**Kick-off: battery multirotor for crop spraying**

Spraying contractors and farm co-operatives want a drone for small, steep or wet fields where a tractor can't go. They buy through farm machinery dealers, who also do the repairs. We plan for 5,000 machines a year.

What it must do:
- Carry 10 litres (10 kg) of spray and treat a strip at least 4 m wide, with standard ISO flat-fan tips.
- Hold its height over sloping crop by itself.
- Take off below 25 kg, the limit for the simpler operating rules in our main markets.
- Land under control with a full tank after losing any one rotor.
- Survive a 3 g landing with a full tank.
- Meet IP43. It will be rinsed daily and meet dust, sun and farm chemicals.

Energy: it uses our existing 12-cell pack, 44.4 V and 12 Ah, 195 × 151 × 70 mm and 3.8 kg. Hovering at full load may draw 3.8 kW. One pack must empty one tank and bring the machine home, and a gloved user must be able to change it in the field.

Transport: packed, it must stand between the wheel arches of a pickup, in 1,000 × 1,000 mm, and pass under a load cover at 550 mm. One person makes it ready in three minutes without tools.

Cost: €1,900 to build, without the pack. Dealers must be able to replace a damaged arm or motor without returning the machine to us.

We assemble and test in house, and have a small machine shop. Our regular suppliers cover rubber, castings, forgings, sheet metal, composites, plastics of all kinds, machined parts, tube and profile, springs, textiles, wiring and circuit boards. Standard motors, pumps, sensors and fasteners are bought.

# The design

## What 25 kg and a lost rotor ask for

The mass budget is 13.8 kg with the pack and an empty tank, so 23.8 kg at take-off. My first tally of parts, cables and hoses comes to about 14.8 kg. I therefore check the loads at 24.8 kg, or 243 N.

- **Lost rotor:** if the opposite rotor idles, the machine stays level but yaw isn't balanced. On losing a rotor, the flight controller therefore puts 43 N on each of the two rotors beside the gap and the two square to it, 36 N on the opposite one and 18 N on each of that one's neighbours: 244 N in all, level and with 122 N turning each way.
- **Landing at 3 g:** the full tank with everything on it weighs 16 kg and pulls with 470 N. Each of four struts takes 243 × 3 / 4 = 182 N.
- **Spraying:** four size 01 tips at 3 bar pass about 0.39 l/min each, so 10 litres last 6.4 minutes.

## Rotors, folding and the stack

| Question | Option | Result at the brief's limits |
|---|---|---|
| Rotors of 533 mm, 50 N peak | Six | Four useful after a failure: 200 N, too little |
| | **Eight** | Six useful: 300 N against 243 N; about 283 N with yaw balanced |
| Packing the arms | Fold down | The pod hangs 411 mm below a hinge 423 mm up; its 38 mm radius would be in the ground |
| | **Fold sideways** | About 820 mm square over the stowed blades |
| Tank | On the body | Spills at filling run over the electronics; on the same legs it stands 457 + 216 = 673 mm high |
| | **Under the body** | 482 mm to the hubs |
| Tubes, 1 mm wall | Carbon | Saves about 0.55 kg, but costs more |
| | **Aluminium** | Chosen for the €1,900 |

The rotors stand on a circle of 758 mm radius, 580 mm apart, which leaves more than 40 mm between tips. Four inner tubes end in forks with two arms each, so only four tubes enter the body.

The pack lies on the tank, below the body. It lifts over a 3 mm sill and slides out forward; a strap holds it.

## Arms and the lock

One rotor at 50 N bends its 25 mm outer tube with 50 × 371 mm = 18.6 N m at the hinge end's mouth, or 43 MPa. The 35 mm inner tube carries two rotors. At its peg holes that gives 100 × 588 mm = 59 N m and 79 MPa, even if the clamp relieves nothing. The alloy yields at about 275 MPa. Fatigue at the notched peg holes and the stress in the nylon forks and hinge ends are still to be worked out.

A 4 mm hinge pin shouldn't carry flight loads. The arm's end therefore swings into a trough in the fork, and a sleeve slides over both and screws home on a coarse thread of 4 mm pitch. A cone in the sleeve squeezes the tips together. One sleeve per arm needs no tools. Only friction keeps it from backing off in flight; unless a vibration test clears that, it needs a catch, which isn't in the model yet.

Two rubber washers at the hinge, squeezed with 350 N, hold a folded arm with about 1.7 N m, or 4 N at the pod. The folded stop has a short lever and only places the arm; under a harder push the pod rests on the next inner tube, or on the arm already folded there.

## Lift, torque and yaw

| Axis | Needed | Available |
|---|---|---|
| Rotor, hovering | 30.4 N at about 3,690 rpm; 229 W ideal, 0.79 N m at 75% rotor efficiency | 1.0 N m rated |
| Rotor, peak | 50 N at 4,700 rpm; 483 W ideal, 1.3 N m at 75% | 1.3 N m, so no margin |
| Pump, two | 0.78 l/min for two tips | 0.9 l/min at 3 bar |
| Arm fold | by hand | 1.7 N m of friction |

The motor drives the hub directly. At 130 rpm/V it would idle at 5,770 rpm on 44.4 V, which leaves room above 4,700, less what a sagging pack and the windings take; that sum is still to be done. Its 8 mm shaft runs in two 688 bearings; a head and a clip hold it against the lift.

Each pod leans 3° about its tube. The sideways part of the thrust, 30.4 × sin 3° × 0.71 m = 1.1 N m, adds to the motor's reaction and sharpens yaw control.

## Tank and legs

Rotomoulding makes the HDPE tank in one piece with both necks and 20 blind insert bosses. Two moulded halves would put a weld seam under the landing load. The price is shrinkage that scatters by up to 2 mm, so everything screwed to the tank has slots 2.4 mm longer than wide.

The tank hangs from four M5 screws, 118 N each at 3 g. The struts splay 16°. At the bolt holes in the leg mount that gives 182 × 101 mm = 18.4 N m, or about 112 MPa in the 18 mm tube, without counting on the mount or the tank for relief.

The nozzles hang under the four side rotors, 1.35 m apart across the flight path, with their fans across it. One pump feeds the front pair and one the rear, so a failed pump still leaves both sides sprayed. Three bought radars look down: one ahead, one behind and one straight below.

## Pieces and how they are made

| Pieces | Material | Process | What it asks of the shape |
|---|---|---|---|
| Centre plates | aluminium 6061-T6 | stamped | flat, 2 mm |
| Tubes, struts, skids | aluminium 6061-T6 | sawn; tubes and struts drilled | plain ends |
| Forks, hinge ends, sleeves, motor bases | PA6-GF30 | moulded; fits drilled or reamed, sleeve thread turned | draft, even walls; half the weight of cast aluminium |
| Blades, rungs, battery tray | PA6-GF30 | moulded | draft, rounded inside corners |
| Saddles, leg mounts, bells, stator carriers, hubs | aluminium A380 | die-cast; motor seats turned | draft, stock on the seats |
| Cap, lower shell, covers | ASA | moulded | 2 mm walls |
| Tank | HDPE | rotomoulded | 3 mm wall, large radii |
| Bushes, grommets, feet | EPDM | pressed | lips that strip |

Bought: motor stators and magnet rings, bearings, pumps, flow meter, radars, radio, receiver, compass, tips, check valves, meshes, fasteners.

## Power, air and liquid

Each motor has its own 20 A fuse and its own lead, which runs inside the tubes and crosses the hinge with slack. Rubber bushes guard the tube mouths. The speed controllers sit in the pods, potted. Fans in the motor bells draw air through a filter on the nose, over the boards and along the arms. Water that gets into the body leaves through two 5 mm holes in the keel. IP43 must keep out a 1 mm wire, which would pass these holes if they were bare. Steel mesh with 0.8 mm openings therefore covers them, and also the nose's slots, where the wire might pierce the foam. Air slots of 2 mm in the motor bells would let the wire in too; at 0.8 mm the eight still open about 1,300 mm² in all, against about 870 mm² at the nose's mesh. Each pod drains through a slot 0.8 mm wide and 8 mm long, and the vent in the tail is 0.8 mm as well. Such fine openings pass air and water less readily, so cooling and draining need a test. Hoses stay outside, away from the electronics.

## Building and repairing it

1. Clamp the inner tubes, with forks bonded on, between the plates.
2. Bolt up the lower shell, with its meshes stuck on and its power board wired, and the leg mounts.
3. Pin on the arms, then fit pods, controllers and motors.
4. Hang the dressed tank between the legs; add nozzles and hoses.
5. Fit flight controller, cap, filter, propellers and pack.

A motor comes off with four screws and a plug. An arm comes off at its hinge pin, once its lead is unplugged inside the body and, on the four spraying arms, its hose is undone.

## Check against the brief

| Target | Verdict |
|---|---|
| 10 litres | to be tested: nominal volume; fill the first mouldings |
| 4 m strip | to be tested: one 110° fan covers 4.3 m from 1.5 m up |
| Height over slopes | to be tested in flight |
| Below 25 kg | to be tested: 23.8 kg budgeted, 24.8 kg tallied; aluminium tubes use up the margin; if the weighed parts run over, carbon ones must replace them |
| Lost rotor | to be tested: 283 N against 243 N with the lift shared as above, which balances yaw, but four rotors at 43 N need about 1.12 N m each, over the rated 1.0; the motor's maker must allow that for the whole descent, or the motor must grow |
| 3 g landing | to be tested: struts see about 112 MPa in a level landing; uneven ground, moulded rungs and tank bosses are open |
| IP43, chemicals | to be tested: body and pods have slots and mesh of 0.8 mm against a 1 mm wire; water, daily rinsing, dust, sun, chemicals, draining and cooling are open |
| 3.8 kW hover | to be tested: 1.8 kW ideal, so 49% overall efficiency is enough |
| One pack per tank | to be tested: 12 Ah at 86 A gives 8.4 minutes, spraying takes 6.4; whether the rest covers both ways and a reserve must be worked out with the falling weight |
| Pack change with gloves | to be tested |
| 1,000 mm square, 550 mm high | met: about 820 mm; 482 mm to the hubs, blades less than 15 mm more |
| Three minutes, no tools | no tools: met, as sleeves, blades, strap and plug are worked by hand; time to be tested |
| Arm and motor replaced by dealer | to be tested: only screws, pin, plugs and hose to undo, but the lead's plugs must be reached through the centre plates' windows |
| €1,900 | not costed: parts and assembly must be priced before release; served by aluminium tubes, stamped plates and the one-piece tank |

Weak spots: the motors have no torque in hand at peak; they need a stator taller than 10 mm, whose mass must still fit under 25 kg. The 100 A battery plug sees short peaks of about 145 A, so its heating needs a test, and unless its maker allows such peaks, the flight controller must limit the current, as the plug has to fit the existing pack. The filler cap's thread engages by only 0.65 mm, so that it can strip off its mould core; its hold on the most shrunken neck must be worked out.

design.py (build123d, millimetres) builds the pieces and their assembly, and ends with product, the parts list, where each made piece names the folder of its shop programs. Its other words: bodies: what moves as one, the first standing still; joins: how the copies of a body hold; joints: a tree, each at 0 in the pose drawn; stops: copies that meet at the end of a range; order: each copy with the way it comes from, and how far; show: about six seconds of the product at work; carries: the load of its use; yearly: how many are made in a year; spec: the ratings, loads, sizes and flows of such a product; drives: what moves each axis; tools: tool points with their payload; balances: it walks, flies, swims or balances; harnesses: wires and cables with their ends, holds and runs, cut to length. Part 1 of 4:

FILE: design.py
"""Eight-rotor crop sprayer with folding arms and a 10 litre tank. The nose points to -x, the filler to +y."""

from math import atan2, ceil, cos, degrees, pi, radians, sin, tan

from build123d import *


DRAFT = 1
FINE_DRAFT = 0.6
CAST_DRAFT = 3
DRILL_POINT = 59
M3_CLEAR, M4_CLEAR = 3.4, 4.5
PILOT_22, PILOT_29 = 1.7, 2.3  # for tapping screws 2.2 and 2.9
CLINCH_HOLE, STUD_D, STUD_L = 4.2, 3, 12  # self-clinching nuts M2.5 and M3, and flush studs M3
COARSE_PITCH, COARSE_DEPTH, COARSE_CREST, COARSE_FLANK = 4, 1.2, 1, 30  # the moulded thread of arm locks and tank necks
LEAD_IN, EDGE_BREAK = 0.6, 0.3
WALL_ROOT, RIB_ROOT = 1.3, 0.6  # inside radii of the mouldings
SHUT_OFF = 4  # lean of the faces on which two mould halves shut

# Airframe
ARM_Z = 423
FORK_R = 384
FORK_ANGLE = 42.5
ARM_L = 429
MOTOR_LEAN = 3
INNER_D, OUTER_D, STRUT_D, SKID_D = 35, 25, 18, 20
TUBE_WALL = 1
INNER_START = 88
BUSH_FLANGE, BUSH_L, ARM_LEAD_D = 1.5, 5, 7.2
ROOT_EYES, NECK_EYE = [(-7.3, -7.3), (7.3, -7.3)], (0, -5.4)

# Fork, hinge end and sleeve; stations run along a branch from the fork's node
SOCKET_D, SOCKET_START, SOCKET_END = 41, -55, -16
FORK_TOP = 18.4
FORK_SCREWS, FORK_SCREW_TOP = (-47, -30), 21.5
FORK_STUDS = ((-39, 11), (-39, -11), (-19, 0))
FORK_STUD_TOP = 23.5
STUB_D, STUB_TIP_D, STUB_L = 34.2, 33.4, 58
LOCK_FROM, LOCK_TURNS = 32, 2
LOCK_GROOVE_D, LOCK_GROOVE_W, LOCK_GROOVE_END = 37, 1.2, 42  # the sleeve's thread, with 0.4 of backlash
TROUGH_R, TROUGH_START, TROUGH_DRAFT = 13.9, 18.6, 0.85
THROAT_RIM_D = 32  # the slanting wall of the wires' way ends in a square rim, between the cheeks
LIP_ROOT, LIP_TIP = 7.6, 5.2  # how far the trough's lips reach past its axis; they end in a land of 1 mm, under the sleeve
PIN_AT, PIN_D, PIN_PLAY = (18, 25), 4, 0.06
EAR_R, EAR_PLAY = 5.5, 0.15
FRICTION_T, FRICTION_GAP = 1.5, 1.2  # free and as squeezed: two washers under 350 N hold a folded arm with 1.7 N m
TAIL_R, TAIL_REACH, TAIL_ANGLE = 2, 6.8, 138  # the stop of the folded arm
FOLD, OUTER_FOLD = 102, 86  # any arm folds until its pod lies at the next inner tube; the outer arm of a folded pair lies at the inner one
TUBE_START, BOND_PLAY = 22, 0.1
TUBE_PINS, TUBE_PIN_D, TUBE_PIN_HOLE, TUBE_PIN_L, TUBE_PIN_TOP = (32, 48), 3, 2.98, 6, 16.8  # under the sleeve, which keeps them in
SLEEVE_D, SLEEVE_FROM, SLEEVE_TO, SLEEVE_RIBS = 41, 25, 67, 8
SLEEVE_TRAVEL = 36
CLIP_W, CLIP_WALL, CLIP_SCREW_Z, CLIP_EYE_Z = 9, 2.2, -19, -34

# Motor base; z = 0 is the tube's axis
BASE_D, BASE_H, BASE_WALL, BASE_EDGE = 76, 16, 2.5, 5
NECK_D, NECK_END, TUBE_END = 31, -82, -40
NECK_SCREWS, NECK_SCREW_Z, NECK_LUG = (-75, -61), -19, 4.5
NECK_PIN = -49  # this screw and the pins at the tube's other end fix the motor's lean
LENS_W, LENS_H, LENS_PROUD = 44, 13, 1.8
MOTOR_PCD = 57
ESC_D, ESC_Z, ESC_SCREW_Y, BOARD_T = 67, -8, 28, 1.6

# Motor: stator 60 x 10, on two bearings 688 (8 x 16 x 5)
RING_TOP, DECK_T, FINS = 24, 2.5, 36
BEARING_BORE, BEARING_D, BEARING_W = 8, 16, 5
BEARING_Z, BEARING_SEAT = (18, 34), BEARING_D + 0.03  # bonded, as hot aluminium would let a press fit go
SHAFT_D, BELL_BORE = BEARING_BORE + 0.005, BEARING_BORE - 0.02  # k5 in the bearings, and pressed into the bell
SHIM_T = 0.5  # chosen to take up the end play; it keeps the clip off the outer ring
STATOR_D, STATOR_BORE, STATOR_Z, STATOR_H, STATOR_TEETH = 60, 22, 27, 10, 24
MAGNET_D, MAGNET_BORE, MAGNET_Z, MAGNET_H, POLES = 67, 61, 25.5, 13, 28
BELL_D, BELL_Z, BELL_TOP, BELL_T, VANE_Z, VANES = 70, 24.8, 47, 2.5, 39.8, 10
FAN_SLOT_Z, FAN_SLOT_W = 42, 0.8
SHAFT_HEAD_D, SHAFT_HEAD_H, SHAFT_END = 11, 1.5, 14.5

# Propeller 21 x 7 inches
ROTOR_D, ROTOR_PITCH = 533, 178
BLADE_ARCH = 0.03  # of the chord; 29 N of lift at 3,600 rpm and 50 N at 4,700
PIVOT_R, POST_D, HUB_SCREW_R = 24, 8, 11
ROOT_R, ROOT_T, WASHER_T, HUB_T, HUB_PLATE_T = 8.5, 4.4, 0.5, 2.5, 2
WAVE_FREE, WAVE_GAP = 1, 0.7  # the wave washer presses with 24 N, which sets the blade's friction
HUB_H = HUB_T + ROOT_T + 2 * WASHER_T + WAVE_GAP
# from the pivot: station, leading edge, trailing edge, thickness, land at the edges, share of the full pitch, rise
BLADE_SHANK = [(12, 8.5, -8.5, 4.4, 4.4, 0, 0), (22, 9.5, -11, 4.4, 2.8, 0.2, 0.3), (35, 12.5, -21, 4.4, 1.5, 0.6, 1.2), (48, 15, -35, 4.4, 1.1, 0.85, 2)]
BLADE_SPAN = [BLADE_SHANK[-1], (96, 14, -28, 3.8, 1.1, 1, 3), (145, 12, -21, 3.1, 1, 1, 4), (194, 9.5, -15, 2.4, 1, 1, 5), (ROTOR_D / 2 - PIVOT_R, 6, -10, 1.6, 1, 1, 6)]

# Body; z = 0 is the arms' plane, where cap and lower shell part
SHELL_WALL, SHELL_LEAN, SHELL_EDGE, SEAM = 2, 4, 5, 0.5
BODY_X, BODY_Y, CAP_TOP = 112, 120, 28
SHOULDER = [(60, -30), (132, -42), (147, -27), (147, 27), (132, 42), (60, 30)]  # along its arm
SHOULDER_R, SHOULDER_TOP, SHOULDER_SLOPE, SHOULDER_BOTTOM = 147, 34, 5, -38
KEEL_Y, KEEL_BOTTOM = 60, -55
LEG_BAY = [(-60, 62), (60, 62), (85, 85), (85, 150), (-85, 150), (-85, 85)]
GROMMET_D, GROMMET_SEAT = 44, 39
CAP_SCREW = (116, 29.5)  # along its arm, and to each side
SADDLE_FROM, SADDLE_TO, SADDLE_H, SADDLE_GAP = 90, 134, 20.5, 0.4
SADDLE_BOLTS, SADDLE_BOLT_Y, PEG_R = (96, 128), 23, 112
SADDLE_STUD_Y, SADDLE_STUD_L, SADDLE_LUG = 25, 35, 6  # two studs M4 locate each clamp and shut it before the upper plate goes on
LIMITER_D = 9  # steel sleeves carry the leg bolts' preload through the shell
PLATE_T, PLATE_LOBE = 2, [(112, -35, 4), (129, -35, 4), (139, -24, 4), (139, 24, 4), (129, 35, 4), (112, 35, 4)]
PLATE_TOP = SADDLE_H + PLATE_T
BAY_Z = -PLATE_TOP - SHELL_WALL
WINDOW_X, WINDOW_Y, BRIDGE_X = 90, 62, 22.5
INTAKE_Z, INTAKE_W, INTAKE_H, INTAKE_DEPTH, INTAKE_SCREW_Y = -29, 88, 42, 13.5, 37
POWER_L, POWER_W, POWER_Z, POWER_SCREWS = 172, 102, -46, (70, 44)
CONTROL_L, CONTROL_W, DAMPERS, DAMPER_H = 48, 60, (17, 24), 12
INERTIA_T, CONTROL_GAP = 3, 0.8  # board and plate weigh 85 g, and swing at 22 Hz across and 35 Hz upright, under the rotors' 60 Hz
SHELF_POSTS, SHELF_H, SHELF_T = (15, 42), 30, 1.5
RADIO_AT, RADIO_SCREW_X = (0, 86), 31
OUTLET_X, OUTLETS_Y = 97, range(-42, 43, 14)  # sockets in the keel
AERIALS, AERIAL_D, AERIAL_L = [(98, -88), (98, 88)], 8, 66  # they hang under the rear shoulders, outside the metal frame
LEAD_X, LEAD_Z, LEAD_D = 9, -39, 7  # each wire of the battery lead, as the clamp squeezes it
LEAD_CLAMP_Y, LEAD_CLAMP_SCREW, LEAD_CLAMP_H = -45, 17, 11

# Landing gear; stations run up a strut from the skid's axis
SKID_Y, SKID_Z, SKID_L = 220, 14, 490
STRUT_X, LEG_SPLAY, STRUT_FROM, STRUT_TO = 54, 16, 13, 392
FOOT_L, FOOT_END = 45, 4
TEE_L, TEE_H, COLLAR_D = 40, 50, 23.5
RUNG_FROM, RUNG_MID, RUNG_TO = 188, 206, 236
LUG_X, LUG_AT, LUG_T, LUG_HOLE = 78, 226, 3.5, 5.5
LUG_WASHER_BORE, LUG_WASHER_D, LUG_WASHER_T = 5.3, 15, 1  # ISO 7093-1, M5: it spans the slot in the nylon lug
MOUNT_FROM, MOUNT_BOLT_AT, MOUNT_PAD = 350, 366, 7

# Tank
TANK_WALL, TANK_EDGE = 3, 22
TANK_TOP, TANK_BOTTOM, TANK_FRONT, TANK_REAR, TANK_GAP = 282, 143, -168, 134, 27
HUMP_FROM, HUMP_TO, HUMP_Y, HUMP_TOP, HUMP_BOTTOM = 44, 138, 96, 314, 226
SUMP_REAR, SUMP_BOTTOM, SUMP_Y = 62, 66, 40
SPOUT_X, NECK_AT, FILLER_LEAN = 40, (0, 185, 279), 16
FILLER_D, FILLER_H, FILLER_CAP_D = 62, 20, 88  # the neck
DRAIN_Z, DRAIN_D, DRAIN_H = 80, 38, 16  # the neck runs on as a gutter in the sump's floor
NECK_THREAD_FROM, NECK_TURNS = -12, 2  # from a neck's mouth
INSERT_SIZES, INSERT_FLANGE = {4: (7, 10), 5: (12, 12)}, 1  # by thread: diameter over the knurl and length of a heat-set insert
INSERT_BITE, INSERT_WELL = 0.4, 1  # its blind hole is so much narrower and deeper; heat-set after moulding instead of moulded in
TANK_FLOAT = 2.4  # what is screwed to the tank has slots so much longer than wide, as its shrinkage scatters
TANK_SLOT_W = 5  # for four M4 screws in a rectangle
GASKET_T = 1.6  # as squeezed
FILLER_GASKET, FILLER_GAP = 3, 2.5  # free and as squeezed

# Battery and its tray
BATTERY_L, BATTERY_W, BATTERY_H = 195, 151, 70
TRAY_WALL, TRAY_H, TRAY_RAIL, TRAY_PLAY = 2.5, 30, 6.5, 0.5
TRAY_L, TRAY_W = BATTERY_L + 2 * (TRAY_WALL + TRAY_PLAY), BATTERY_W + 2 * (TRAY_WALL + TRAY_PLAY)
TRAY_SILL = 3  # the pack drops behind it, and the strap keeps it down
TRAY_SCREWS = (50, 55)
STRAP_X, STRAP_W, STRAP_T, STRAP_TUNNEL = -72, 25, 2.2, 3  # the floor arches over the strap
TUNNEL_W = STRAP_W + 3
PLUG_AT = (-10, -97, 32)  # from the middle of the battery's underside
STAY_W, STAY_T, STAY_HOLES = 20, 2, (-3, -36, -66)

# Spray gear
PUMP_Z, PUMP_Y, PUMP_OUT, PUMP_FOOT = 276, 62, 25, (28, 23)
BRACKET_W, BRACKET_H, BRACKET_T, BRACKET_EAR, BRACKET_SCREWS = 166, 59, 2, 22, (45, 12)
COVER_W, COVER_H, COVER_DEPTH, COVER_SCREW = 171, 64, 64, 14
RADAR_L, RADAR_W, RADAR_H, RADAR_SCREW = 84, 40, 22, 49
STEM_X, STEM_D, STEM_WALL, STEM_TOP, STEM_BOTTOM = -24, 18, 1.5, -56, -163
STEM_SCREW, STEM_PORT = (-8, 9), (-43, 0, -46)
WELD_MELT, WELD_L = 0.3, 3  # the stem's shear welds: interference on the diameter, which melts, and its length
VALVE_THREAD, VALVE_PITCH = 20, 1.5  # M20 x 1.5
VALVE_Z, VALVE_L, NOZZLE_D, NOZZLE_END, BAYONET_Z = -16, 21, 15, -46, -38  # from the stem's lower end
HOSE_D, SUCTION_D = 8, 10
UNION_THREAD, UNION_PITCH, UNION_STUD, UNION_L = 10, 1, 7, 14  # M10 x 1


# ---------------------------------------------------------------- features that recur

def slope(degrees):
    return tan(radians(degrees))


def polar(radius, degrees, about=(0, 0)):
    return about[0] + radius * cos(radians(degrees)), about[1] + radius * sin(radians(degrees))


def swung(point, degrees):
    """A point of a plan turned about the origin; a corner radius after x and y is kept."""
    return (*polar(point[1], degrees + 90, polar(point[0], degrees)), *point[2:])


def corners(x, y):
    return [(x, y), (-x, y), (-x, -y), (x, -y)]


def both_sides(half):
    """An outline from its half on +y."""
    return [*half, *[(p[0], -p[1], *p[2:]) for p in reversed(half) if p[1]]]


def outline(points, plane=Plane.XY):
    """A sketch through corners (x, y), or (x, y, radius) where one is rounded."""
    clockwise = sum(a[0] * b[1] - b[0] * a[1] for a, b in zip(points, [*points[1:], points[0]])) < 0
    with BuildSketch(plane) as sketch:
        Polygon(*[p[:2] for p in points[::-1 if clockwise else 1]], align=None)
        for p in points:
            if len(p) > 2:
                fillet(sketch.vertices().sort_by_distance((*p[:2], 0))[0], p[2])
    return sketch.sketch


def panel(length, width, radius, plane=Plane.XY, at=(0, 0)):
    with BuildSketch(plane) as sketch:
        with Locations(at):
            RectangleRounded(length, width, radius) if radius else Rectangle(length, width)
    return sketch.sketch


def rod(at, along, d, length, draft=0):
    """A round body that narrows by its draft on its way from at."""
    plane = Plane(at, z_dir=along)
    return Solid.make_cone(d / 2, d / 2 - length * slope(draft), length, plane) if draft else Solid.make_cylinder(d / 2, length, plane)


def boss(at, along, d, length, draft=0):
    add(rod(at, along, d, length, draft))


def hole(at, along, d, depth, draft=0):
    add(rod(at, along, d, depth, draft), mode=Mode.SUBTRACT)


def turned(profile, mode=Mode.ADD):
    """Revolves (radius, z) about z."""
    revolve(outline(profile, Plane.XZ), Axis.Z, mode=mode)


def turned_x(profile, mode=Mode.ADD):
    """Revolves (x, radius) about x."""
    revolve(outline(profile, Plane.XY), Axis.X, mode=mode)


def drafted(sketch, up, down=0, draft=DRAFT, mode=Mode.ADD):
    """Extrudes to both sides of a parting plane, narrowing away from it."""
    for amount in filter(None, (up, -down)):
        face = sketch.face() if amount > 0 else -sketch.face()
        extrude(face, abs(amount), taper=draft, mode=mode)


def helical(foot_r, tip_r, tip_w, start, turns, draft=0):
    """A right-hand coarse thread's ridge or groove about z, turn by turn; its middle leaves +x at the height start."""
    foot_w = tip_w + 2 * abs(tip_r - foot_r) * slope(COARSE_FLANK)
    section = outline([(foot_r, -foot_w / 2), (tip_r + tip_w * slope(draft), -tip_w / 2), (tip_r, tip_w / 2), (foot_r, foot_w / 2)], Plane.XZ).face()
    paths = [Edge.make_helix(COARSE_PITCH, min(turns - k, 1) * COARSE_PITCH, foot_r) for k in range(ceil(turns))]
    return [Pos(0, 0, start + k * COARSE_PITCH) * Solid.sweep(section, path, is_frenet=True) for k, path in enumerate(paths)]


def edge_normals(body, where=lambda middle: True):
    """For each edge, the normals of the faces that meet there."""
    normals = {}
    for face in body.faces():
        for edge in face.edges().filter_by(lambda e: e.length > 0.0001 and where(e @ 0.5)):
            normals.setdefault(edge, []).append(face.normal_at(edge @ 0.5))
    return [(edge, pair[0], pair[-1]) for edge, pair in normals.items()]


def creases(body):
    """The edges at which faces meet at an angle."""
    return [edge for edge, a, b in edge_normals(body) if a.get_angle(b) > 3]


def notches(body, where=lambda middle: True):
    """The sharp inside corners."""
    return [edge for edge, a, b in edge_normals(body, where) if a.get_angle(b) > 30 and a.cross(b).dot(edge % 0.5) < 0]


def tank_slot(width, at, plane=Plane.XY):
    """It points to the plane's origin, as the tank shrinks."""
    with BuildSketch(plane) as sketch:
        with Locations(at):
            SlotCenterToCenter(TANK_FLOAT, width, rotation=degrees(atan2(at[1], at[0])))
    return sketch.sketch


def facing(at, normal):
    return Plane(at, z_dir=normal)


def walls(plan, lean, z=0):
    """The side faces of an anticlockwise plan; a positive lean closes them upward."""
    sides = [(a, Vector(b[1] - a[1], a[0] - b[0]).normalized()) for a, b in zip(plan, [*plan[1:], plan[0]])]
    return [facing((*a, z), out + Vector(0, 0, slope(lean))) for a, out in sides]


def block(faces, radius, inset=0):
    """The convex body behind these faces, with all edges rounded; inset gives the room inside a wall of that thickness."""
    with BuildPart() as body:
        Box(1000, 1000, 1000)
        for face in faces:
            split(bisect_by=face.offset(-radius), keep=Keep.BOTTOM)
        offset(amount=radius - inset, kind=Kind.ARC)
    return body.part


X, Y, Z = Vector(1, 0, 0), Vector(0, 1, 0), Vector(0, 0, 1)
ON_FLOOR = (Align.CENTER, Align.CENTER, Align.MIN)
DIAGONALS = (45, 135, 225, 315)
SIDES = (-1, 1)


# ---------------------------------------------------------------- arms

INNER_L = FORK_R + SOCKET_END - BUSH_FLANGE - INNER_START
OUTER_L = ARM_L + TUBE_END - BUSH_FLANGE - TUBE_START


def tube(d, length, wall=TUBE_WALL):
    boss((0, 0, 0), X, d, length)
    hole((0, 0, 0), X, d - 2 * wall, length)


def make_inner_tube():
    with BuildPart() as part:
        tube(INNER_D, INNER_L)
        hole((PEG_R - INNER_START, 0, INNER_D), -Z, 4.2, 2 * INNER_D)  # for the saddles' pegs
        for x in FORK_SCREWS:
            hole((FORK_R + x - INNER_START, 0, 0), Z, 3.1, INNER_D)
    return part.part


TUBE_PIN_WAYS = [Vector(0, *polar(1, -90 + side * (90 - MOTOR_LEAN))) for side in SIDES]  # a row of holes for each hand of arm


def make_outer_tube():
    with BuildPart() as part:
        tube(OUTER_D, OUTER_L)
        hole((ARM_L + NECK_PIN - TUBE_START, 0, 0), -Z, PILOT_29, OUTER_D)
        for way in TUBE_PIN_WAYS:
            for x in TUBE_PINS:
                hole((x - TUBE_START, 0, 0), way, TUBE_PIN_D + 0.1, OUTER_D)
    return part.part


def cable_bush(d, eyes=()):
    """Guards the edge of a tube's mouth, at x = 0. A lead's plugs push the empty, slit eye aside as they pass; the lead is then pressed into it."""
    r, flange = d / 2 - TUBE_WALL, d / 2 - 0.3
    with BuildPart() as part:
        turned_x([(-BUSH_FLANGE, r - 2), (-BUSH_FLANGE, flange), (0, flange), (0, r + 0.4), (BUSH_L - 1.5, r + 0.4), (BUSH_L, r - 0.4), (BUSH_L, r - 2)])
        for y, z in eyes:
            boss((-BUSH_FLANGE, y, z), X, ARM_LEAD_D + 4, BUSH_FLANGE + BUSH_L)
            hole((-BUSH_FLANGE, y, z), X, ARM_LEAD_D, BUSH_FLANGE + BUSH_L)
            extrude(panel(4 * BUSH_L, 2.5, 0, Plane.XY.offset(z), (0, y)), ARM_LEAD_D, mode=Mode.SUBTRACT)
    return part.part


def make_inner_bush():
    return cable_bush(INNER_D, ROOT_EYES)


def make_fork_bush():
    return cable_bush(INNER_D)


def make_neck_bush():
    return cable_bush(OUTER_D, [NECK_EYE])


def trough_r(station):
    """The trough in a stub opens toward the tip."""
    return TROUGH_R + station * slope(TROUGH_DRAFT)


def trough_side(start, end, width, play=0):
    """The open side of the trough, toward +y, or -y for a negative width."""
    with BuildPart() as part:
        extrude(outline(both_sides([(start, trough_r(start) - play), (end, trough_r(end) - play)]), Plane.XZ), width, dir=Y)
    return part.part


def stub_profile(start):
    return [(start, 0), (start, STUB_D / 2), (LOCK_GROOVE_END, STUB_D / 2), (STUB_L - 0.8, STUB_TIP_D / 2), (STUB_L, STUB_TIP_D / 2 - 0.87), (STUB_L, 0)]


ALONG_STUB = Plane.YZ.location
FORK_BORE = [(SOCKET_START, 0), (SOCKET_START, INNER_D / 2 + 0.9), (SOCKET_START + 0.5, INNER_D / 2 + 0.45), (SOCKET_END, INNER_D / 2 + 0.03),
             (SOCKET_END, INNER_D / 2 - TUBE_WALL), (-9, 16), (22, 14), (22, 0)]
FORK_NODE = 12.5
FORK_SIDES = [Rot(0, 0, side * FORK_ANGLE) * Rot(90 - side * 90, 0, 0) for side in SIDES]


def fork_bore():
    """The tube's socket, which runs on to a point between the two troughs."""
    with BuildPart() as part:
        turned_x([(SOCKET_START, 0), (SOCKET_START, SOCKET_D), (FORK_NODE, SOCKET_D), (FORK_NODE, 0)])
        for side in SIDES:
            boss(polar(-2, side * FORK_ANGLE), polar(1, side * FORK_ANGLE), 2 * TROUGH_R - 0.3, 40, DRAFT)
        turned_x(FORK_BORE, Mode.INTERSECT)
    return part.part


def throat(wall=0):
    """The way from a trough into the socket; it runs square to the socket."""
    ends = [Vector(TROUGH_START, 0) - Vector(polar(depth, 90 - FORK_ANGLE)) for depth in (0, 24)]
    return Solid.make_loft([Wire.make_circle(trough_r(TROUGH_START) + wall - less, Plane(at, x_dir=-Y, z_dir=X)) for at, less in zip(ends, (0.05, -0.6 if wall else 0.6))], ruled=True)


def trough(end):
    with BuildPart() as part:
        turned_x([(1, 0), (1, trough_r(1)), (end, trough_r(end)), (end, 0)])
        add(rod((0, 0, 0), X, STUB_D, TROUGH_START) - throat(), mode=Mode.SUBTRACT)
        add(trough_side(TROUGH_START, end, 20, 0.02))
    return part.part


def stub():
    """It carries the lock's whole thread, and the rib that stops its folded arm; pushed harder, the pod lands on the next inner tube."""
    rib = polar(TAIL_REACH, TAIL_ANGLE + FOLD, PIN_AT)[1] - TAIL_R
    with BuildPart() as part:
        turned_x(stub_profile(2))
        add(trough_side(0, TROUGH_START, 20, 0.02) - (rod((0, 0, 0), X, THROAT_RIM_D, STUB_L) & throat(2.6)), mode=Mode.SUBTRACT)
        extrude(outline(both_sides([(9, 1.8), (rib, 1.5)]), Plane.YZ.offset(2)), TROUGH_START - 2.1)
        for k in range(LOCK_TURNS):  # each turn begins and ends in the trough's open side
            add(ALONG_STUB * Rot(0, 0, 36) * helical(STUB_D / 2 - 0.3, STUB_D / 2 + COARSE_DEPTH, COARSE_CREST, LOCK_FROM + (k + 0.1) * COARSE_PITCH, 0.8)[0])
        lips = [(TROUGH_START + 0.2, LIP_ROOT, WALL_ROOT), (STUB_L + 1, LIP_TIP), (STUB_L + 1, STUB_D / 2), (TROUGH_START + 0.2, STUB_D / 2)]
        for side in SIDES:
            extrude(outline([(x, side * y, *r) for x, y, *r in lips], Plane(Z * side * TROUGH_R, x_dir=X, z_dir=Z * side)), 5, taper=-SHUT_OFF, mode=Mode.SUBTRACT)
    return part.part


def make_fork(drilled=True):
    pins = [swung((PIN_AT[0], side * PIN_AT[1]), side * FORK_ANGLE) for side in SIDES]
    with BuildPart() as part:
        # the two cheeks that carry the hinge pins
        cheek = outline(both_sides([(SOCKET_START + 3, 13, 3), (-7, 39, EAR_R + 0.5), (4, 33, EAR_R), (4, 8), (16, 6, 5)]))
        drafted(cheek, FORK_TOP, FORK_TOP)
        for side in SIDES:
            add(Rot(0, 0, side * FORK_ANGLE) * trough_side(-45, 40, side * 55), mode=Mode.SUBTRACT)
        # socket and stubs
        turned_x([(SOCKET_START, 0), (SOCKET_START, SOCKET_D / 2 - 1), (SOCKET_START + 2, SOCKET_D / 2), (SOCKET_END, SOCKET_D / 2), (-9, 18.2), (FORK_NODE, 16.7), (FORK_NODE, 0)])
        fillet(notches(part.part, lambda p: SOCKET_START + 10 < p.X < 0 and abs(p.Z) < trough_r(TROUGH_START)), WALL_ROOT)  # roots of the cheeks
        add([branch * stub() for branch in FORK_SIDES])
        fillet(notches(part.part, lambda p: p.X > TROUGH_START and abs(p.Y) < 1), WALL_ROOT)  # the crotch
        # round boss, ribs and screw seats on top
        boss((5, 0, FORK_TOP - 4), Z, 19, 4.8, 6)
        for side, pin in zip(SIDES, pins):
            rib = [(-34, side * 17), (pin[0] - 5, pin[1] - side * 1), (pin[0] - 5, pin[1] - side * 3), (-34, side * 15)]
            extrude(outline(rib, Plane.XY.offset(FORK_TOP)), 0.8)
            extrude(panel(1.4, 19, 0, Plane.XY.offset(FORK_TOP), (2.4, side * 19.5)), 0.8)
        for x, y in FORK_STUDS:
            boss((x, y, FORK_TOP - 0.5), Z, 5.6, FORK_STUD_TOP - FORK_TOP + 0.5, 2)
        for x in FORK_SCREWS:
            boss((x, 0, FORK_TOP), Z, 7, FORK_SCREW_TOP - FORK_TOP, 2)
        # the way for air and wires
        add(fork_bore(), mode=Mode.SUBTRACT)
        for branch in FORK_SIDES:
            add(branch * trough(STUB_L + 1), mode=Mode.SUBTRACT)
        for x, y in FORK_STUDS:
            hole((x, y, FORK_STUD_TOP), -Z, PILOT_22, 5)
        if drilled:
            for pin in pins:
                hole((*pin, FORK_TOP + 1), -Z, PIN_D, 2 * FORK_TOP + 2)
            for x in FORK_SCREWS:  # their blunt tips pin the tube and end flush with its bore
                hole((x, 0, 0), Z, 3, SOCKET_D)
    return part.part


HINGE_START = TROUGH_START + 0.4
HINGE_BORE = [(HINGE_START, 0), (HINGE_START, 11.9), (HINGE_START + 1, 11.3), (TUBE_START, 11.8), (STUB_L, OUTER_D / 2 - 0.2), (STUB_L, 0)]  # as cored
EAR_H = trough_r(PIN_AT[0]) - FRICTION_GAP


def make_hinge_end(drilled=True):
    play = 0.06
    with BuildPart() as part:
        # the smooth back, which completes the stub's round
        turned_x(stub_profile(HINGE_START))
        add(trough_side(HINGE_START - 1, STUB_L + 1, 20, EAR_PLAY), mode=Mode.INTERSECT)
        # the barrel, which lies in the trough
        turned_x([(HINGE_START, 0), (HINGE_START, trough_r(HINGE_START) - play), (STUB_L, trough_r(STUB_L) - play), (STUB_L, 0)])
        # the ear, its web and its tail
        drafted(outline([(HINGE_START + 0.3, 5), (SLEEVE_FROM - 1.6, 5), (SLEEVE_FROM - 1.6, PIN_AT[1]), (HINGE_START + 0.3, PIN_AT[1])]), EAR_H, EAR_H, FINE_DRAFT)
        for way in (Z, -Z):
            boss(PIN_AT, way, 2 * EAR_R, EAR_H, FINE_DRAFT)
            boss(polar(TAIL_REACH, TAIL_ANGLE, PIN_AT), way, 2 * TAIL_R, EAR_H, FINE_DRAFT)
            hole(PIN_AT, way, PIN_D if drilled else PIN_D - 0.6, EAR_H, 0 if drilled else -FINE_DRAFT)
        turned_x(HINGE_BORE, Mode.SUBTRACT)
        if drilled:  # a parallel socket for the bonded and pinned tube
            hole((TUBE_START, 0, 0), X, OUTER_D + BOND_PLAY, STUB_L)
            hole((TUBE_START, 0, 0), -X, OUTER_D + BOND_PLAY, 1, DRILL_POINT)
            hole((STUB_L, 0, 0), -X, OUTER_D + 2 * LEAD_IN, 1, 45)
            for x in TUBE_PINS:
                hole((x, 0, 0), Y, TUBE_PIN_HOLE, STUB_D)
    return part.part


PIN_GRIP, PIN_THREAD, PIN_WASHER = 2 * FORK_TOP - 1, 3, 0.5  # M3
PIN_L, PIN_HEAD_D, PIN_HEAD_H, PIN_KEY = 43, 7.5, 2.4, (2.5, 1.4)


def pin_profile(thread_d):
    r, end, head = (PIN_D - PIN_PLAY) / 2, thread_d / 2, PIN_HEAD_D / 2
    return [(0, -PIN_L), (1.1, -PIN_L), (end, end - 1.1 - PIN_L), (end, end - r - PIN_GRIP), (r, -PIN_GRIP), (r, 0), (head, 0), (head, PIN_HEAD_H - 0.6), (head - 0.8, PIN_HEAD_H), (0, PIN_HEAD_H)]


def groove(d, z, width, outside):
    turned([(d / 2, z), (outside, z), (outside, z - width), (d / 2, z - width)], Mode.SUBTRACT)


def make_hinge_pin():
    """Its lock nut draws the fork's cheeks onto the friction washers."""
    with BuildPart() as part:
        turned(pin_profile(PIN_THREAD))
        hex_socket(PIN_KEY[0], PIN_HEAD_H, PIN_KEY[1])
    return part.part


SLEEVE_BORE = [(SLEEVE_FROM, 19.1), (SLEEVE_FROM + 0.6, 18.65), (LOCK_FROM - 3, 18.6), (LOCK_FROM - 2, STUB_D / 2 + 0.26),
               (LOCK_GROOVE_END + 2, STUB_D / 2 + 0.12), (STUB_L - 1.02, STUB_TIP_D / 2 + 0.26, RIB_ROOT), (STUB_L + 0.3, STUB_TIP_D / 2 - 1.17, 1),
               (STUB_L + 0.3, OUTER_D / 2 + 0.3), (SLEEVE_TO, OUTER_D / 2 + 0.15)]
LOCK_GROOVE_START = LOCK_FROM - 2 * COARSE_PITCH + 0.15  # screwed home, it pulls on the flanks that face the fork


def make_lock_sleeve(threaded=True):
    """Screwed home, the cone at the end of its bore squeezes the tips of stub and hinge end together."""
    shoulder = STUB_L - 3
    with BuildPart() as part:
        turned_x([(SLEEVE_FROM, 0), (SLEEVE_FROM, SLEEVE_D / 2 + 0.3), (SLEEVE_FROM + 4, SLEEVE_D / 2 + 0.25), (shoulder, SLEEVE_D / 2 - 1), (STUB_L + 2, 18), (STUB_L + 4.5, 15.2, WALL_ROOT), (SLEEVE_TO, 14.6), (SLEEVE_TO, 0)])
        for k in range(SLEEVE_RIBS):  # grip ribs
            boss((SLEEVE_FROM, *polar(SLEEVE_D / 2 - 2, (k + 0.5) * 360 / SLEEVE_RIBS)), X, 7, shoulder - SLEEVE_FROM - 2, 2.6)
        fillet(notches(part.part), RIB_ROOT)
        turned_x([(SLEEVE_FROM, 0), *SLEEVE_BORE, (SLEEVE_TO, 0)], Mode.SUBTRACT)
        if threaded:
            for turn in helical(STUB_D / 2 - 0.2, LOCK_GROOVE_D / 2, LOCK_GROOVE_W, LOCK_GROOVE_START, (LOCK_GROOVE_END - LOCK_GROOVE_START) / COARSE_PITCH):
                add(ALONG_STUB * turn, mode=Mode.SUBTRACT)
    return part.part


CLIP_LUG, CLIP_SLIT = 4, 1.4
CLIP_EYE = (-2.5, CLIP_EYE_Z)


def make_arm_clip(drilled=True):
    """A slit collar that stops the loose sleeve, with an eye for the hose."""
    half = CLIP_W / 2
    with BuildPart() as part:
        lugs = [(-CLIP_LUG, -12), (-CLIP_LUG, CLIP_EYE_Z + 3), (-CLIP_SLIT / 2, CLIP_EYE_Z + 3), (-CLIP_SLIT / 2, -23.5), (CLIP_LUG, -23.5), (CLIP_LUG, -12)]
        drafted(outline(lugs, Plane.YZ), half, half, FINE_DRAFT)
        for way in (X, -X):
            boss((0, 0, 0), way, OUTER_D + 2 * CLIP_WALL, half, DRAFT)
            boss((0, *CLIP_EYE), way, HOSE_D + 4.4, half, DRAFT)
        for way in (X, -X):
            hole((0, 0, 0), way, OUTER_D, half, -FINE_DRAFT)
            hole((0, *CLIP_EYE), way, HOSE_D + 0.2, half, -4)
        mouth = CLIP_SLIT / 2 + 0.2
        extrude(outline(both_sides([(-half, mouth), (0, CLIP_SLIT / 2 + 0.05), (half, mouth)])), 26, dir=-Z, mode=Mode.SUBTRACT)
        if drilled:
            hole((0, CLIP_LUG + 1, CLIP_SCREW_Z), -Y, M3_CLEAR, 2 * CLIP_LUG + 2)
    return part.part


# ---------------------------------------------------------------- motor pods

MOTOR_SCREWS = [polar(MOTOR_PCD / 2, a) for a in DIAGONALS]
TOWER_D, TOWER_TOP = 9, 3
BASE_ROOM = [(0, BASE_H), (BASE_D / 2 - BASE_WALL + 0.2, BASE_H), (BASE_D / 2 - BASE_WALL - 0.2, BASE_WALL - BASE_H, 1), (0, BASE_WALL - BASE_H)]
NECK_SLIT, NECK_SLIT_END = 1.6, -54
NECK_POCKET = (-36, 15, 4.5)  # cores the flare from below


def lens_window(play=0):
    return panel(LENS_W - 4 - play, LENS_H - 4 - play, 2, Plane.YZ.offset(BASE_D / 2 + 1))


def make_motor_base(drilled=True):
    r, rim = BASE_D / 2, BASE_D / 2 - BASE_H * slope(FINE_DRAFT)
    floor = BASE_WALL - BASE_H
    with BuildPart() as part:
        turned([(0, -BASE_H), (rim, -BASE_H, BASE_EDGE), (r, 0), (rim, BASE_H), (0, BASE_H)])
        # the neck flares into the cup
        turned_x([(NECK_END, 0), (NECK_END, NECK_D / 2 - 1), (NECK_END + 2, NECK_D / 2), (-28, NECK_D / 2), (-28, 0)])
        for x, wide, high in ((-58, 15, 14), (-48, 16, 14.6), (-39, 18, 15), (-28, 24, 15.2)):
            with BuildSketch(Plane.YZ.offset(x)):
                Ellipse(wide, high)
        loft()
        for x in NECK_SCREWS:  # clamp lugs
            drafted(panel(9, 2 * NECK_LUG + 0.16, 1, Plane.XY.offset(-11), (x, 0)), 0, 12.5, FINE_DRAFT)
        boss((NECK_PIN, 0, -BASE_H), Z, 7, 2.5, -DRAFT)
        turned(BASE_ROOM, Mode.SUBTRACT)
        drafted(panel(8, 0.8, 0, Plane.XY.offset(floor), (6, 0)), 0, BASE_WALL, -DRAFT, Mode.SUBTRACT)  # lets out the rain that comes through the motor, and no 1 mm wire in
        extrude(-lens_window().face(), 10, taper=DRAFT, mode=Mode.SUBTRACT)
        # towers for the motor screws, posts for the board and the stem
        for x, y in MOTOR_SCREWS:
            boss((x, y, BASE_H), -Z, TOWER_D, BASE_H - floor + 0.5, -FINE_DRAFT)
            hole((x, y, BASE_H - TOWER_TOP), -Z, 6, 2 * BASE_H, -FINE_DRAFT)
            hole((x, y, BASE_H), -Z, M3_CLEAR, TOWER_TOP)
        for side in SIDES:
            boss((0, side * ESC_SCREW_Y, ESC_Z), -Z, 5.5, ESC_Z - floor, -DRAFT)
            hole((0, side * ESC_SCREW_Y, ESC_Z), -Z, PILOT_22, 6)
            boss((STEM_SCREW[0], side * STEM_SCREW[1], floor), Z, 6.4, ESC_Z - floor - 0.3, DRAFT)
            hole((STEM_SCREW[0], side * STEM_SCREW[1], -BASE_H), Z, PILOT_29, 6.7)
        # the tube's seat is cored small and drilled to size
        hole((NECK_END, 0, 0), X, OUTER_D if drilled else OUTER_D - 0.4, TUBE_END - NECK_END, 0 if drilled else FINE_DRAFT)
        hole((TUBE_END, 0, 0), X, OUTER_D - 2 * TUBE_WALL, 9, DRAFT)
        for side in SIDES:
            hole((NECK_POCKET[0], side * NECK_POCKET[1], NECK_POCKET[2]), -Z, 3.4, 20, -DRAFT)
        extrude(outline(both_sides([(NECK_END, NECK_SLIT / 2 + 0.3), (NECK_SLIT_END, NECK_SLIT / 2)])), 25, dir=-Z, mode=Mode.SUBTRACT)
        if drilled:
            hole((TUBE_END, 0, 0), X, OUTER_D, 1, DRILL_POINT)
            hole((NECK_END, 0, 0), X, OUTER_D + 2 * LEAD_IN, 1, 45)
            hole((NECK_PIN, 0, 0), -Z, PILOT_29, BASE_H)
            for x in NECK_SCREWS:
                hole((x, NECK_LUG + 1, NECK_SCREW_Z), -Y, M3_CLEAR, 2 * NECK_LUG + 2)
    return part.part


def make_lamp_lens():
    r = BASE_D / 2
    with BuildPart() as part:
        extrude(panel(LENS_W, LENS_H, 4, Plane.YZ.offset(r - 9)), 12, taper=2)
        hole((0, 0, -BASE_H), Z, BASE_D + 0.04, 2 * BASE_H)
        extrude(-lens_window(0.1).face(), 10, taper=DRAFT)
        hole((0, 0, -BASE_H), Z, BASE_D - 3, 2 * BASE_H)
        Cylinder(r + LENS_PROUD, 2 * BASE_H, rotation=(0, 0, 180), mode=Mode.INTERSECT)
    return part.part


DECK_Z = RING_TOP - DECK_T
CARRIER_TOP = BEARING_Z[1] + BEARING_W
CARRIER_WAIST = BEARING_D - 2


def make_stator_carrier(machined=True):
    """The finned red ring, with the post for stator and bearings."""
    r, spigot = BASE_D / 2, BASE_D / 2 - BASE_WALL
    seat = STATOR_BORE / 2 - 0.02
    post = [(seat - 0.4, CARRIER_TOP), (seat, CARRIER_TOP - 0.4), (seat, STATOR_Z)] if machined else [(seat + 0.3, CARRIER_TOP), (seat + 0.7, STATOR_Z)]
    with BuildPart() as part:
        turned([(0, CARRIER_TOP), *post, (12.3, STATOR_Z), (12.5, RING_TOP, 0.8), (r - 0.2, RING_TOP, 0.8), (r, DECK_Z), (spigot + 0.3, DECK_Z), (spigot, BASE_H - 1.5),
                (spigot - 1.6, BASE_H - 1.5), (spigot - 2.1, DECK_Z, 0.8), (10.8, DECK_Z, 0.8), (10.5, BEARING_Z[0]), (0, BEARING_Z[0])])
        extrude(panel(2, 8, 0, Plane.XY.offset(DECK_Z), (r - 0.98, 0)), 1.7)  # the land for the gate
        with BuildPart(mode=Mode.PRIVATE) as fin:
            drafted(panel(3, 2.2, 0, Plane.XY.offset(DECK_Z), (r - 1.55, 0)), 0, DECK_Z - BASE_H, CAST_DRAFT)
        with PolarLocations(0, FINS, 180 / FINS):
            add(fin.part)
        with Locations(*MOTOR_SCREWS):
            boss((0, 0, DECK_Z), -Z, 7, DECK_Z - BASE_H, CAST_DRAFT)
        with BuildPart(mode=Mode.PRIVATE) as window:  # for cooling air and the phase leads
            drafted(panel(13, 22, 5, Plane.XY.offset(DECK_Z - 0.1), (22, 0)), DECK_T + 0.2, 0, 6)
        with PolarLocations(0, 4):
            add(window.part, mode=Mode.SUBTRACT)
        if machined:
            hole((0, 0, CARRIER_TOP), -Z, CARRIER_WAIST, CARRIER_TOP)
            for z in BEARING_Z:
                hole((0, 0, z), Z, BEARING_SEAT, BEARING_W)
            hole((0, 0, CARRIER_TOP), -Z, BEARING_D + 0.6, 0.4, 45)
            with Locations(*MOTOR_SCREWS):
                hole((0, 0, BASE_H), Z, 3, RING_TOP - BASE_H)
        else:
            for way in (Z, -Z):
                hole((0, 0, STATOR_Z), way, CARRIER_WAIST - 1.8, 12, -CAST_DRAFT)
    return part.part


BELL_INSIDE, BELL_HUB_Z, FAN_SLOT_D, MAGNET_SEAT = 65.6, CARRIER_TOP, 64, MAGNET_D + 0.06


def make_bell(machined=True):
    """The vanes under the top are the cooling fan; the turned slot round the rim is its outlet."""
    r, under, seat_top = BELL_D / 2, BELL_TOP - BELL_T, MAGNET_Z + MAGNET_H
    rim = [(r - 1.5, BELL_TOP), (r, BELL_TOP - 1.5), (r, BELL_Z + EDGE_BREAK), (r - EDGE_BREAK, BELL_Z), (MAGNET_D / 2 + 0.3, BELL_Z), (MAGNET_SEAT / 2, BELL_Z + 0.3), (MAGNET_SEAT / 2, seat_top)] if machined else \
          [(r - 1.5, BELL_TOP), (r + 0.3, BELL_TOP - 1.5), (r + 0.75, BELL_Z), (MAGNET_D / 2 - 0.1, BELL_Z)]
    with BuildPart() as part:
        turned([(0, BELL_TOP), *rim, (BELL_INSIDE / 2, seat_top), (BELL_INSIDE / 2 - 0.35, under), (7, under, 0.8), (6.7, VANE_Z), (5.4, VANE_Z), (5.2, BELL_HUB_Z), (0, BELL_HUB_Z)])
        with BuildPart(mode=Mode.PRIVATE) as vane:
            drafted(panel(17, 3, 0, Plane.XY.offset(under), (25.2, 0)), 0, under - VANE_Z, 4)
        with PolarLocations(0, VANES, 180 / VANES):
            add(vane.part)
        for side in SIDES:
            boss((side * HUB_SCREW_R, 0, under), -Z, 6.4, under - VANE_Z, 4)
        if machined:
            low, high = FAN_SLOT_Z, FAN_SLOT_Z + FAN_SLOT_W
            turned([(FAN_SLOT_D / 2, low), (r - EDGE_BREAK, low), (r + EDGE_BREAK, low - 2 * EDGE_BREAK),
                    (r + EDGE_BREAK, high + 2 * EDGE_BREAK), (r - EDGE_BREAK, high), (FAN_SLOT_D / 2, high)], Mode.SUBTRACT)
            hole((0, 0, BELL_TOP), -Z, BELL_BORE, BELL_TOP)
            for side in SIDES:
                hole((side * HUB_SCREW_R, 0, BELL_TOP), -Z, 3, BELL_TOP - VANE_Z)
        else:
            hole((0, 0, BELL_HUB_Z), Z, BEARING_BORE - 0.8, BELL_TOP - BELL_HUB_Z, CAST_DRAFT)
    return part.part


SHAFT_GROOVE_Z, SHAFT_GROOVE_D, SHAFT_GROOVE_W = BEARING_Z[0] - SHIM_T, 7, 0.95  # for DIN 6799 7
SHAFT_PROFILE = [(0, SHAFT_END), (SHAFT_D / 2 - 0.4, SHAFT_END), (SHAFT_D / 2, SHAFT_END + 0.7), (SHAFT_D / 2, BELL_TOP), (SHAFT_HEAD_D / 2, BELL_TOP),
                 (SHAFT_HEAD_D / 2, BELL_TOP + SHAFT_HEAD_H - 0.4), (SHAFT_HEAD_D / 2 - 0.4, BELL_TOP + SHAFT_HEAD_H), (0, BELL_TOP + SHAFT_HEAD_H)]


def make_motor_shaft():
    """The head takes the lift and centres the propeller hub."""
    with BuildPart() as part:
        turned(SHAFT_PROFILE)
        groove(SHAFT_GROOVE_D, SHAFT_GROOVE_Z, SHAFT_GROOVE_W, BEARING_BORE)
    return part.part


# ---------------------------------------------------------------- propellers

HUB_END = PIVOT_R + ROOT_R + 0.5
HUB_PLATE_HALF = [(10, 6.5, 3), (14, 9, 3), (HUB_END - 5, 9, 1.5), (HUB_END, 4, 1.5)]
HUB_PLATE = both_sides([*[(-x, y, r) for x, y, r in reversed(HUB_PLATE_HALF)], *HUB_PLATE_HALF])


def make_hub(machined=True):
    with BuildPart() as part:
        drafted(panel(2 * HUB_END, 18, 8), HUB_T, 0, CAST_DRAFT)
        boss((0, 0, HUB_T), Z, 16.4, HUB_H - HUB_T, CAST_DRAFT)
        for angle in (68, 90, 112, 248, 270, 292):  # ribs
            boss((*polar(7.8, angle), HUB_T), Z, 2, HUB_H - HUB_T - 0.5, CAST_DRAFT)
        for side in SIDES:
            boss((side * HUB_SCREW_R, 0, HUB_T), Z, 7.4, HUB_H - HUB_T, CAST_DRAFT)
            boss((side * PIVOT_R, 0, HUB_T), Z, POST_D, HUB_H - HUB_T, 1.5)
        hole((0, 0, 0), Z, SHAFT_HEAD_D + 0.15, HUB_H, -CAST_DRAFT)
        for side in SIDES:
            if machined:
                hole((side * HUB_SCREW_R, 0, 0), Z, 3.2, HUB_H)
                hole((side * PIVOT_R, 0, 0), Z, 3, HUB_H)
            else:
                hole((side * PIVOT_R, 0, HUB_H), -Z, 2.4, HUB_H, 1.5)
    return part.part


def make_hub_plate():
    with BuildPart() as part:
        extrude(outline(HUB_PLATE), HUB_PLATE_T)
        for x in (-PIVOT_R, -HUB_SCREW_R, HUB_SCREW_R, PIVOT_R):
            hole((x, 0, 0), Z, 3.2, HUB_PLATE_T)
    return part.part


AEROFOIL = [(0, 0), (0.08, 0.6), (0.3, 1), (0.65, 0.62), (1, 0)]  # share of the chord, share of the thickness


def camber_line(row, hand):
    """Points from the leading to the trailing edge, each with half the thickness there."""
    station, lead, trail, thick, land, share, rise = row
    pitch = share * ROTOR_PITCH / (2 * pi * (station + PIVOT_R))
    arch = share * BLADE_ARCH * (lead - trail)
    chord = [(lead + (trail - lead) * along, 4 * arch * along * (1 - along), (thick - land) * full) for along, full in AEROFOIL]
    return [(Vector(station, hand * y, rise + y * pitch + bow + 0.55 * swell), (land + swell) / 2) for y, bow, swell in chord]


def blade_section(row, hand):
    upper, lower = ([point + Z * half * way for point, half in camber_line(row, hand)] for way in (1, -1))
    steps = [along for along, _ in AEROFOIL]
    return Face(Wire([Edge.make_spline(upper, parameters=steps), Edge.make_line(upper[-1], lower[-1]), Edge.make_spline(lower, parameters=steps), Edge.make_line(lower[0], upper[0])]))


def blade(hand):
    with BuildPart() as part:
        with BuildSketch():
            Circle(ROOT_R)
            Rectangle(BLADE_SHANK[0][0], 2 * ROOT_R, align=(Align.MIN, Align.CENTER))
        extrude(amount=ROOT_T / 2, both=True)
        for rows in (BLADE_SHANK, BLADE_SPAN):
            loft([blade_section(row, hand) for row in rows])
        hole((0, 0, -ROOT_T), Z, POST_D + 0.2, 2 * ROOT_T)
    return part.part


def make_blade_ccw():
    return blade(1)


def make_blade_cw():
    return blade(-1)


# ---------------------------------------------------------------- body

FRAME_BOLTS = [swung((x, side * SADDLE_BOLT_Y), a) for a in DIAGONALS for x in SADDLE_BOLTS for side in SIDES]
LEG_BOLTS = [p for p in FRAME_BOLTS if abs(p[1]) > abs(p[0])]
NUT_BOLTS = [p for p in FRAME_BOLTS if abs(p[1]) < abs(p[0])]
SADDLE_STUDS = [swung((PEG_R, side * SADDLE_STUD_Y), a) for a in DIAGONALS for side in SIDES]
CAP_SCREWS = [swung((CAP_SCREW[0], side * CAP_SCREW[1]), a) for a in DIAGONALS for side in SIDES]
BODY_PLAN = both_sides([(BODY_X, 78), (72, BODY_Y), (-72, BODY_Y), (-BODY_X, 78)])

NOSE = Plane((-BODY_X - INTAKE_Z * slope(SHELL_LEAN), 0, INTAKE_Z), x_dir=-Y, z_dir=(-1, 0, -slope(SHELL_LEAN)))
LEAD_WALL = Plane((0, -KEEL_Y - LEAD_Z * slope(SHELL_LEAN), LEAD_Z), x_dir=X, z_dir=(0, -1, -slope(SHELL_LEAN)))
LEAD_WAYS = [LEAD_WALL.location * Pos(side * LEAD_X, 0) for side in SIDES]
LEAD_CLAMP_SCREWS = [(side * LEAD_CLAMP_SCREW, LEAD_CLAMP_Y) for side in SIDES]
LEAD_HOLE, OUTLET_HOLE = 11, 8.2
TAIL_VENT, TAIL_VENT_D = (BODY_X, -47, -46), 0.8
WEEP_X, WEEP_D = 84, 5  # water that comes in with the cooling air leaves at either end of the keel's floor
MESH_GAP, MESH_PITCH, MESH_RIM, MESH_T = 0.8, 1, 2, 0.4  # it stops the 1 mm wire that IP43 must keep out
KEEL_MESH, INTAKE_MESH = (9, 9), (64, 32)


def make_arm_saddle():
    """Half a tube clamp; two stand face to face between the centre plates."""
    with BuildPart() as part:
        turned_x([(SADDLE_FROM, 0), (SADDLE_FROM + 1.2, INNER_D / 2 + 2.5), (SADDLE_TO - 1.2, INNER_D / 2 + 2.5), (SADDLE_TO, 0)])
        extrude(outline([(SADDLE_FROM + 1.3, 0), (SADDLE_FROM + 2, -SADDLE_H), (SADDLE_TO - 2, -SADDLE_H), (SADDLE_TO - 1.3, 0)], Plane.XZ), 30, both=True, mode=Mode.INTERSECT)
        for x in SADDLE_BOLTS:
            drafted(panel(3.8, 2 * SADDLE_BOLT_Y, 0, at=(x, 0)), 0, SADDLE_H, 1.5)
            for side in SIDES:
                boss((x, side * SADDLE_BOLT_Y, 0), -Z, 9.4, SADDLE_H, 1.5)
                hole((x, side * SADDLE_BOLT_Y, -SADDLE_H), Z, M4_CLEAR - 0.1, SADDLE_H, -1.5)
        drafted(panel(10, 2 * SADDLE_STUD_Y + 10, 4.5, at=(PEG_R, 0)), 0, SADDLE_LUG, CAST_DRAFT)
        for side in SIDES:
            hole((PEG_R, side * SADDLE_STUD_Y, -SADDLE_LUG), Z, 4.2, SADDLE_LUG, -CAST_DRAFT)
        split(bisect_by=Plane.XY.offset(-SADDLE_GAP), keep=Keep.BOTTOM)
        hole((0, 0, 0), X, INNER_D, SADDLE_TO)
        boss((PEG_R, 0, -INNER_D / 2 - 0.5), Z, 4.1, 2, 5)
    return part.part


PLATE_PLAN = [swung(p, a) for a in DIAGONALS for p in PLATE_LOBE]


def centre_plate(windows, nuts, *studs):
    with BuildPart() as part:
        extrude(outline(PLATE_PLAN), PLATE_T)
        for window in windows:
            extrude(outline(window), PLATE_T, mode=Mode.SUBTRACT)
        for places, d in ((FRAME_BOLTS, M4_CLEAR), (nuts, CLINCH_HOLE), *studs):
            for at in places:
                hole(at, Z, d, PLATE_T)
    return part.part


POST_NUTS = [*corners(*DAMPERS), *corners(*SHELF_POSTS)]
RADIO_STUDS = [(RADIO_AT[0] + side * RADIO_SCREW_X, RADIO_AT[1]) for side in SIDES]
WINDOW_END = [(72, 42, 6), (54, WINDOW_Y, 6)]  # the upper plate's broad end bands and the lower one's bridge take the twist between the legs
UPPER_WINDOWS = [both_sides([*WINDOW_END, *[(-x, y, r) for x, y, r in reversed(WINDOW_END)]])]
LOWER_WINDOWS = [both_sides([(side * x, y, r) for x, y, r in [(WINDOW_X, 36, 6), *WINDOW_END, (BRIDGE_X, WINDOW_Y, 6)]]) for side in SIDES]


def make_lower_plate():
    return centre_plate(LOWER_WINDOWS, POST_NUTS, (RADIO_STUDS, STUD_D), (SADDLE_STUDS, 4))


def make_upper_plate():
    return centre_plate(UPPER_WINDOWS, CAP_SCREWS)


def about_z(faces, angle):
    return [Plane(Rot(0, 0, angle) * face.location) for face in faces]


def shoulders(faces, inset):
    add([block(about_z(faces, angle), SHELL_EDGE - 1, inset) for angle in DIAGONALS])


def cap_form(inset=0):
    with BuildPart() as part:
        add(block([*walls(BODY_PLAN, SHELL_LEAN), facing((0, 0, CAP_TOP), Z), facing((0, 0, -12), -Z)], SHELL_EDGE, inset))
        top = facing((SHOULDER_R, 0, SHOULDER_TOP), (-slope(SHOULDER_SLOPE), 0, 1))
        bevels = [facing((SHOULDER_R, side * 20, SHOULDER_TOP), (-slope(SHOULDER_SLOPE), side * 0.17, 1)) for side in SIDES]
        shoulders([*walls(SHOULDER, SHELL_LEAN), top, *bevels, facing((0, 0, -10), -Z)], inset)
    return part.part


def arm_openings():
    for angle in DIAGONALS:
        hole(polar(SHOULDER_R - 8, angle), polar(1, angle), GROMMET_SEAT, 10)


def make_cap():
    with BuildPart() as part:
        add(cap_form())
        with BuildPart(mode=Mode.SUBTRACT):
            add(cap_form(SHELL_WALL))
            for x, y in CAP_SCREWS:  # screw wells stand on the upper plate
                hole((x, y, PLATE_TOP), Z, 8, SHOULDER_TOP - PLATE_TOP, -DRAFT)
        split(bisect_by=Plane.XY.offset(SEAM), keep=Keep.TOP)
        arm_openings()
        for x, y in CAP_SCREWS:
            hole((x, y, PLATE_TOP + SHELL_WALL), Z, 5, SHOULDER_TOP - PLATE_TOP, -DRAFT)
            hole((x, y, PLATE_TOP), Z, 2.9, SHELL_WALL)
    return part.part


def shell_form(inset=0, root=0):
    """root rounds the shoulders' edges along the legs' bays."""
    bay = [*walls(LEG_BAY, SHELL_LEAN, BAY_Z), facing((0, 0, BAY_Z), Z), facing((0, 0, SHOULDER_BOTTOM - 5), -Z)]
    bays = lambda wall: [block(about_z(bay, angle), 1, -wall) for angle in (0, 180)]
    with BuildPart() as part:
        shoulders([*walls(SHOULDER, -SHELL_LEAN), facing((0, 0, SHOULDER_BOTTOM), -Z), facing((0, 0, 10), Z)], inset + root)
        add(bays(inset + root), mode=Mode.SUBTRACT)
        if root:
            offset(amount=root, kind=Kind.ARC)
        add(block([*walls(corners(BODY_X, KEEL_Y), -SHELL_LEAN), facing((0, 0, KEEL_BOTTOM), -Z), facing((0, 0, 14), Z)], SHELL_EDGE, inset))
        add(block([*walls(corners(78, BODY_Y), -SHELL_LEAN), facing((0, 0, BAY_Z - 0.6), -Z), facing((0, 0, 12), Z)], SHELL_EDGE, inset) - bays(inset))
    return part.part


def intake_slots():
    return [panel(18, 26, 3, NOSE.offset(1), (y, 0)) for y in (-21, 0, 21)]


def make_lower_shell(drilled=True):
    floor = KEEL_BOTTOM + SHELL_WALL
    with BuildPart() as part:
        add(shell_form())
        split(bisect_by=Plane.XY.offset(-SEAM), keep=Keep.BOTTOM)
        fillet(notches(part.part, lambda p: abs(p.Y) < KEEL_Y - 1 or p.Z > BAY_Z), SHELL_WALL / 2)
        with BuildPart(mode=Mode.SUBTRACT):
            add(shell_form(SHELL_WALL, SHELL_WALL / 2))
            for side in SIDES:  # ribs behind the filter cover's screws
                drafted(panel(12, 5.6, 1, Plane.XY.offset(KEEL_BOTTOM), (-BODY_X + 3, side * INTAKE_SCREW_Y)), INTAKE_Z + 4 - KEEL_BOTTOM, 0, FINE_DRAFT, Mode.SUBTRACT)
        arm_openings()
        for x, y in (*corners(*POWER_SCREWS), *LEAD_CLAMP_SCREWS):
            boss((x, y, floor), Z, 6.6, POWER_Z - floor, DRAFT)
            hole((x, y, POWER_Z), -Z, PILOT_29, POWER_Z - floor + 0.2)
        fillet(notches(part.part, lambda p: abs(p.Z - floor) < 0.1 and abs(p.X) < POWER_L / 2), RIB_ROOT)
        for x, y in LEG_BOLTS:
            hole((x, y, BAY_Z), Z, LIMITER_D - 0.08, SHELL_WALL)
        for y in OUTLETS_Y:
            hole((OUTLET_X, y, KEEL_BOTTOM), Z, OUTLET_HOLE, SHELL_WALL)
        for side in SIDES:
            hole((side * WEEP_X, 0, KEEL_BOTTOM), Z, WEEP_D, SHELL_WALL)
        for at in AERIALS:
            hole((*at, SHOULDER_BOTTOM), Z, OUTLET_HOLE, SHELL_WALL)
        for slot in intake_slots():
            drafted(slot, 0, SHELL_WALL + 2, SHELL_LEAN + 2, Mode.SUBTRACT)
        if drilled:
            add([at * rod((0, 0, 1), -Z, LEAD_HOLE, SHELL_WALL + 2) for at in LEAD_WAYS], mode=Mode.SUBTRACT)
            hole(TAIL_VENT, -X, TAIL_VENT_D, 7)
            for side in SIDES:
                hole(NOSE.from_local_coords((side * INTAKE_SCREW_Y, 0)), -NOSE.z_dir, PILOT_22, 10)
    return part.part
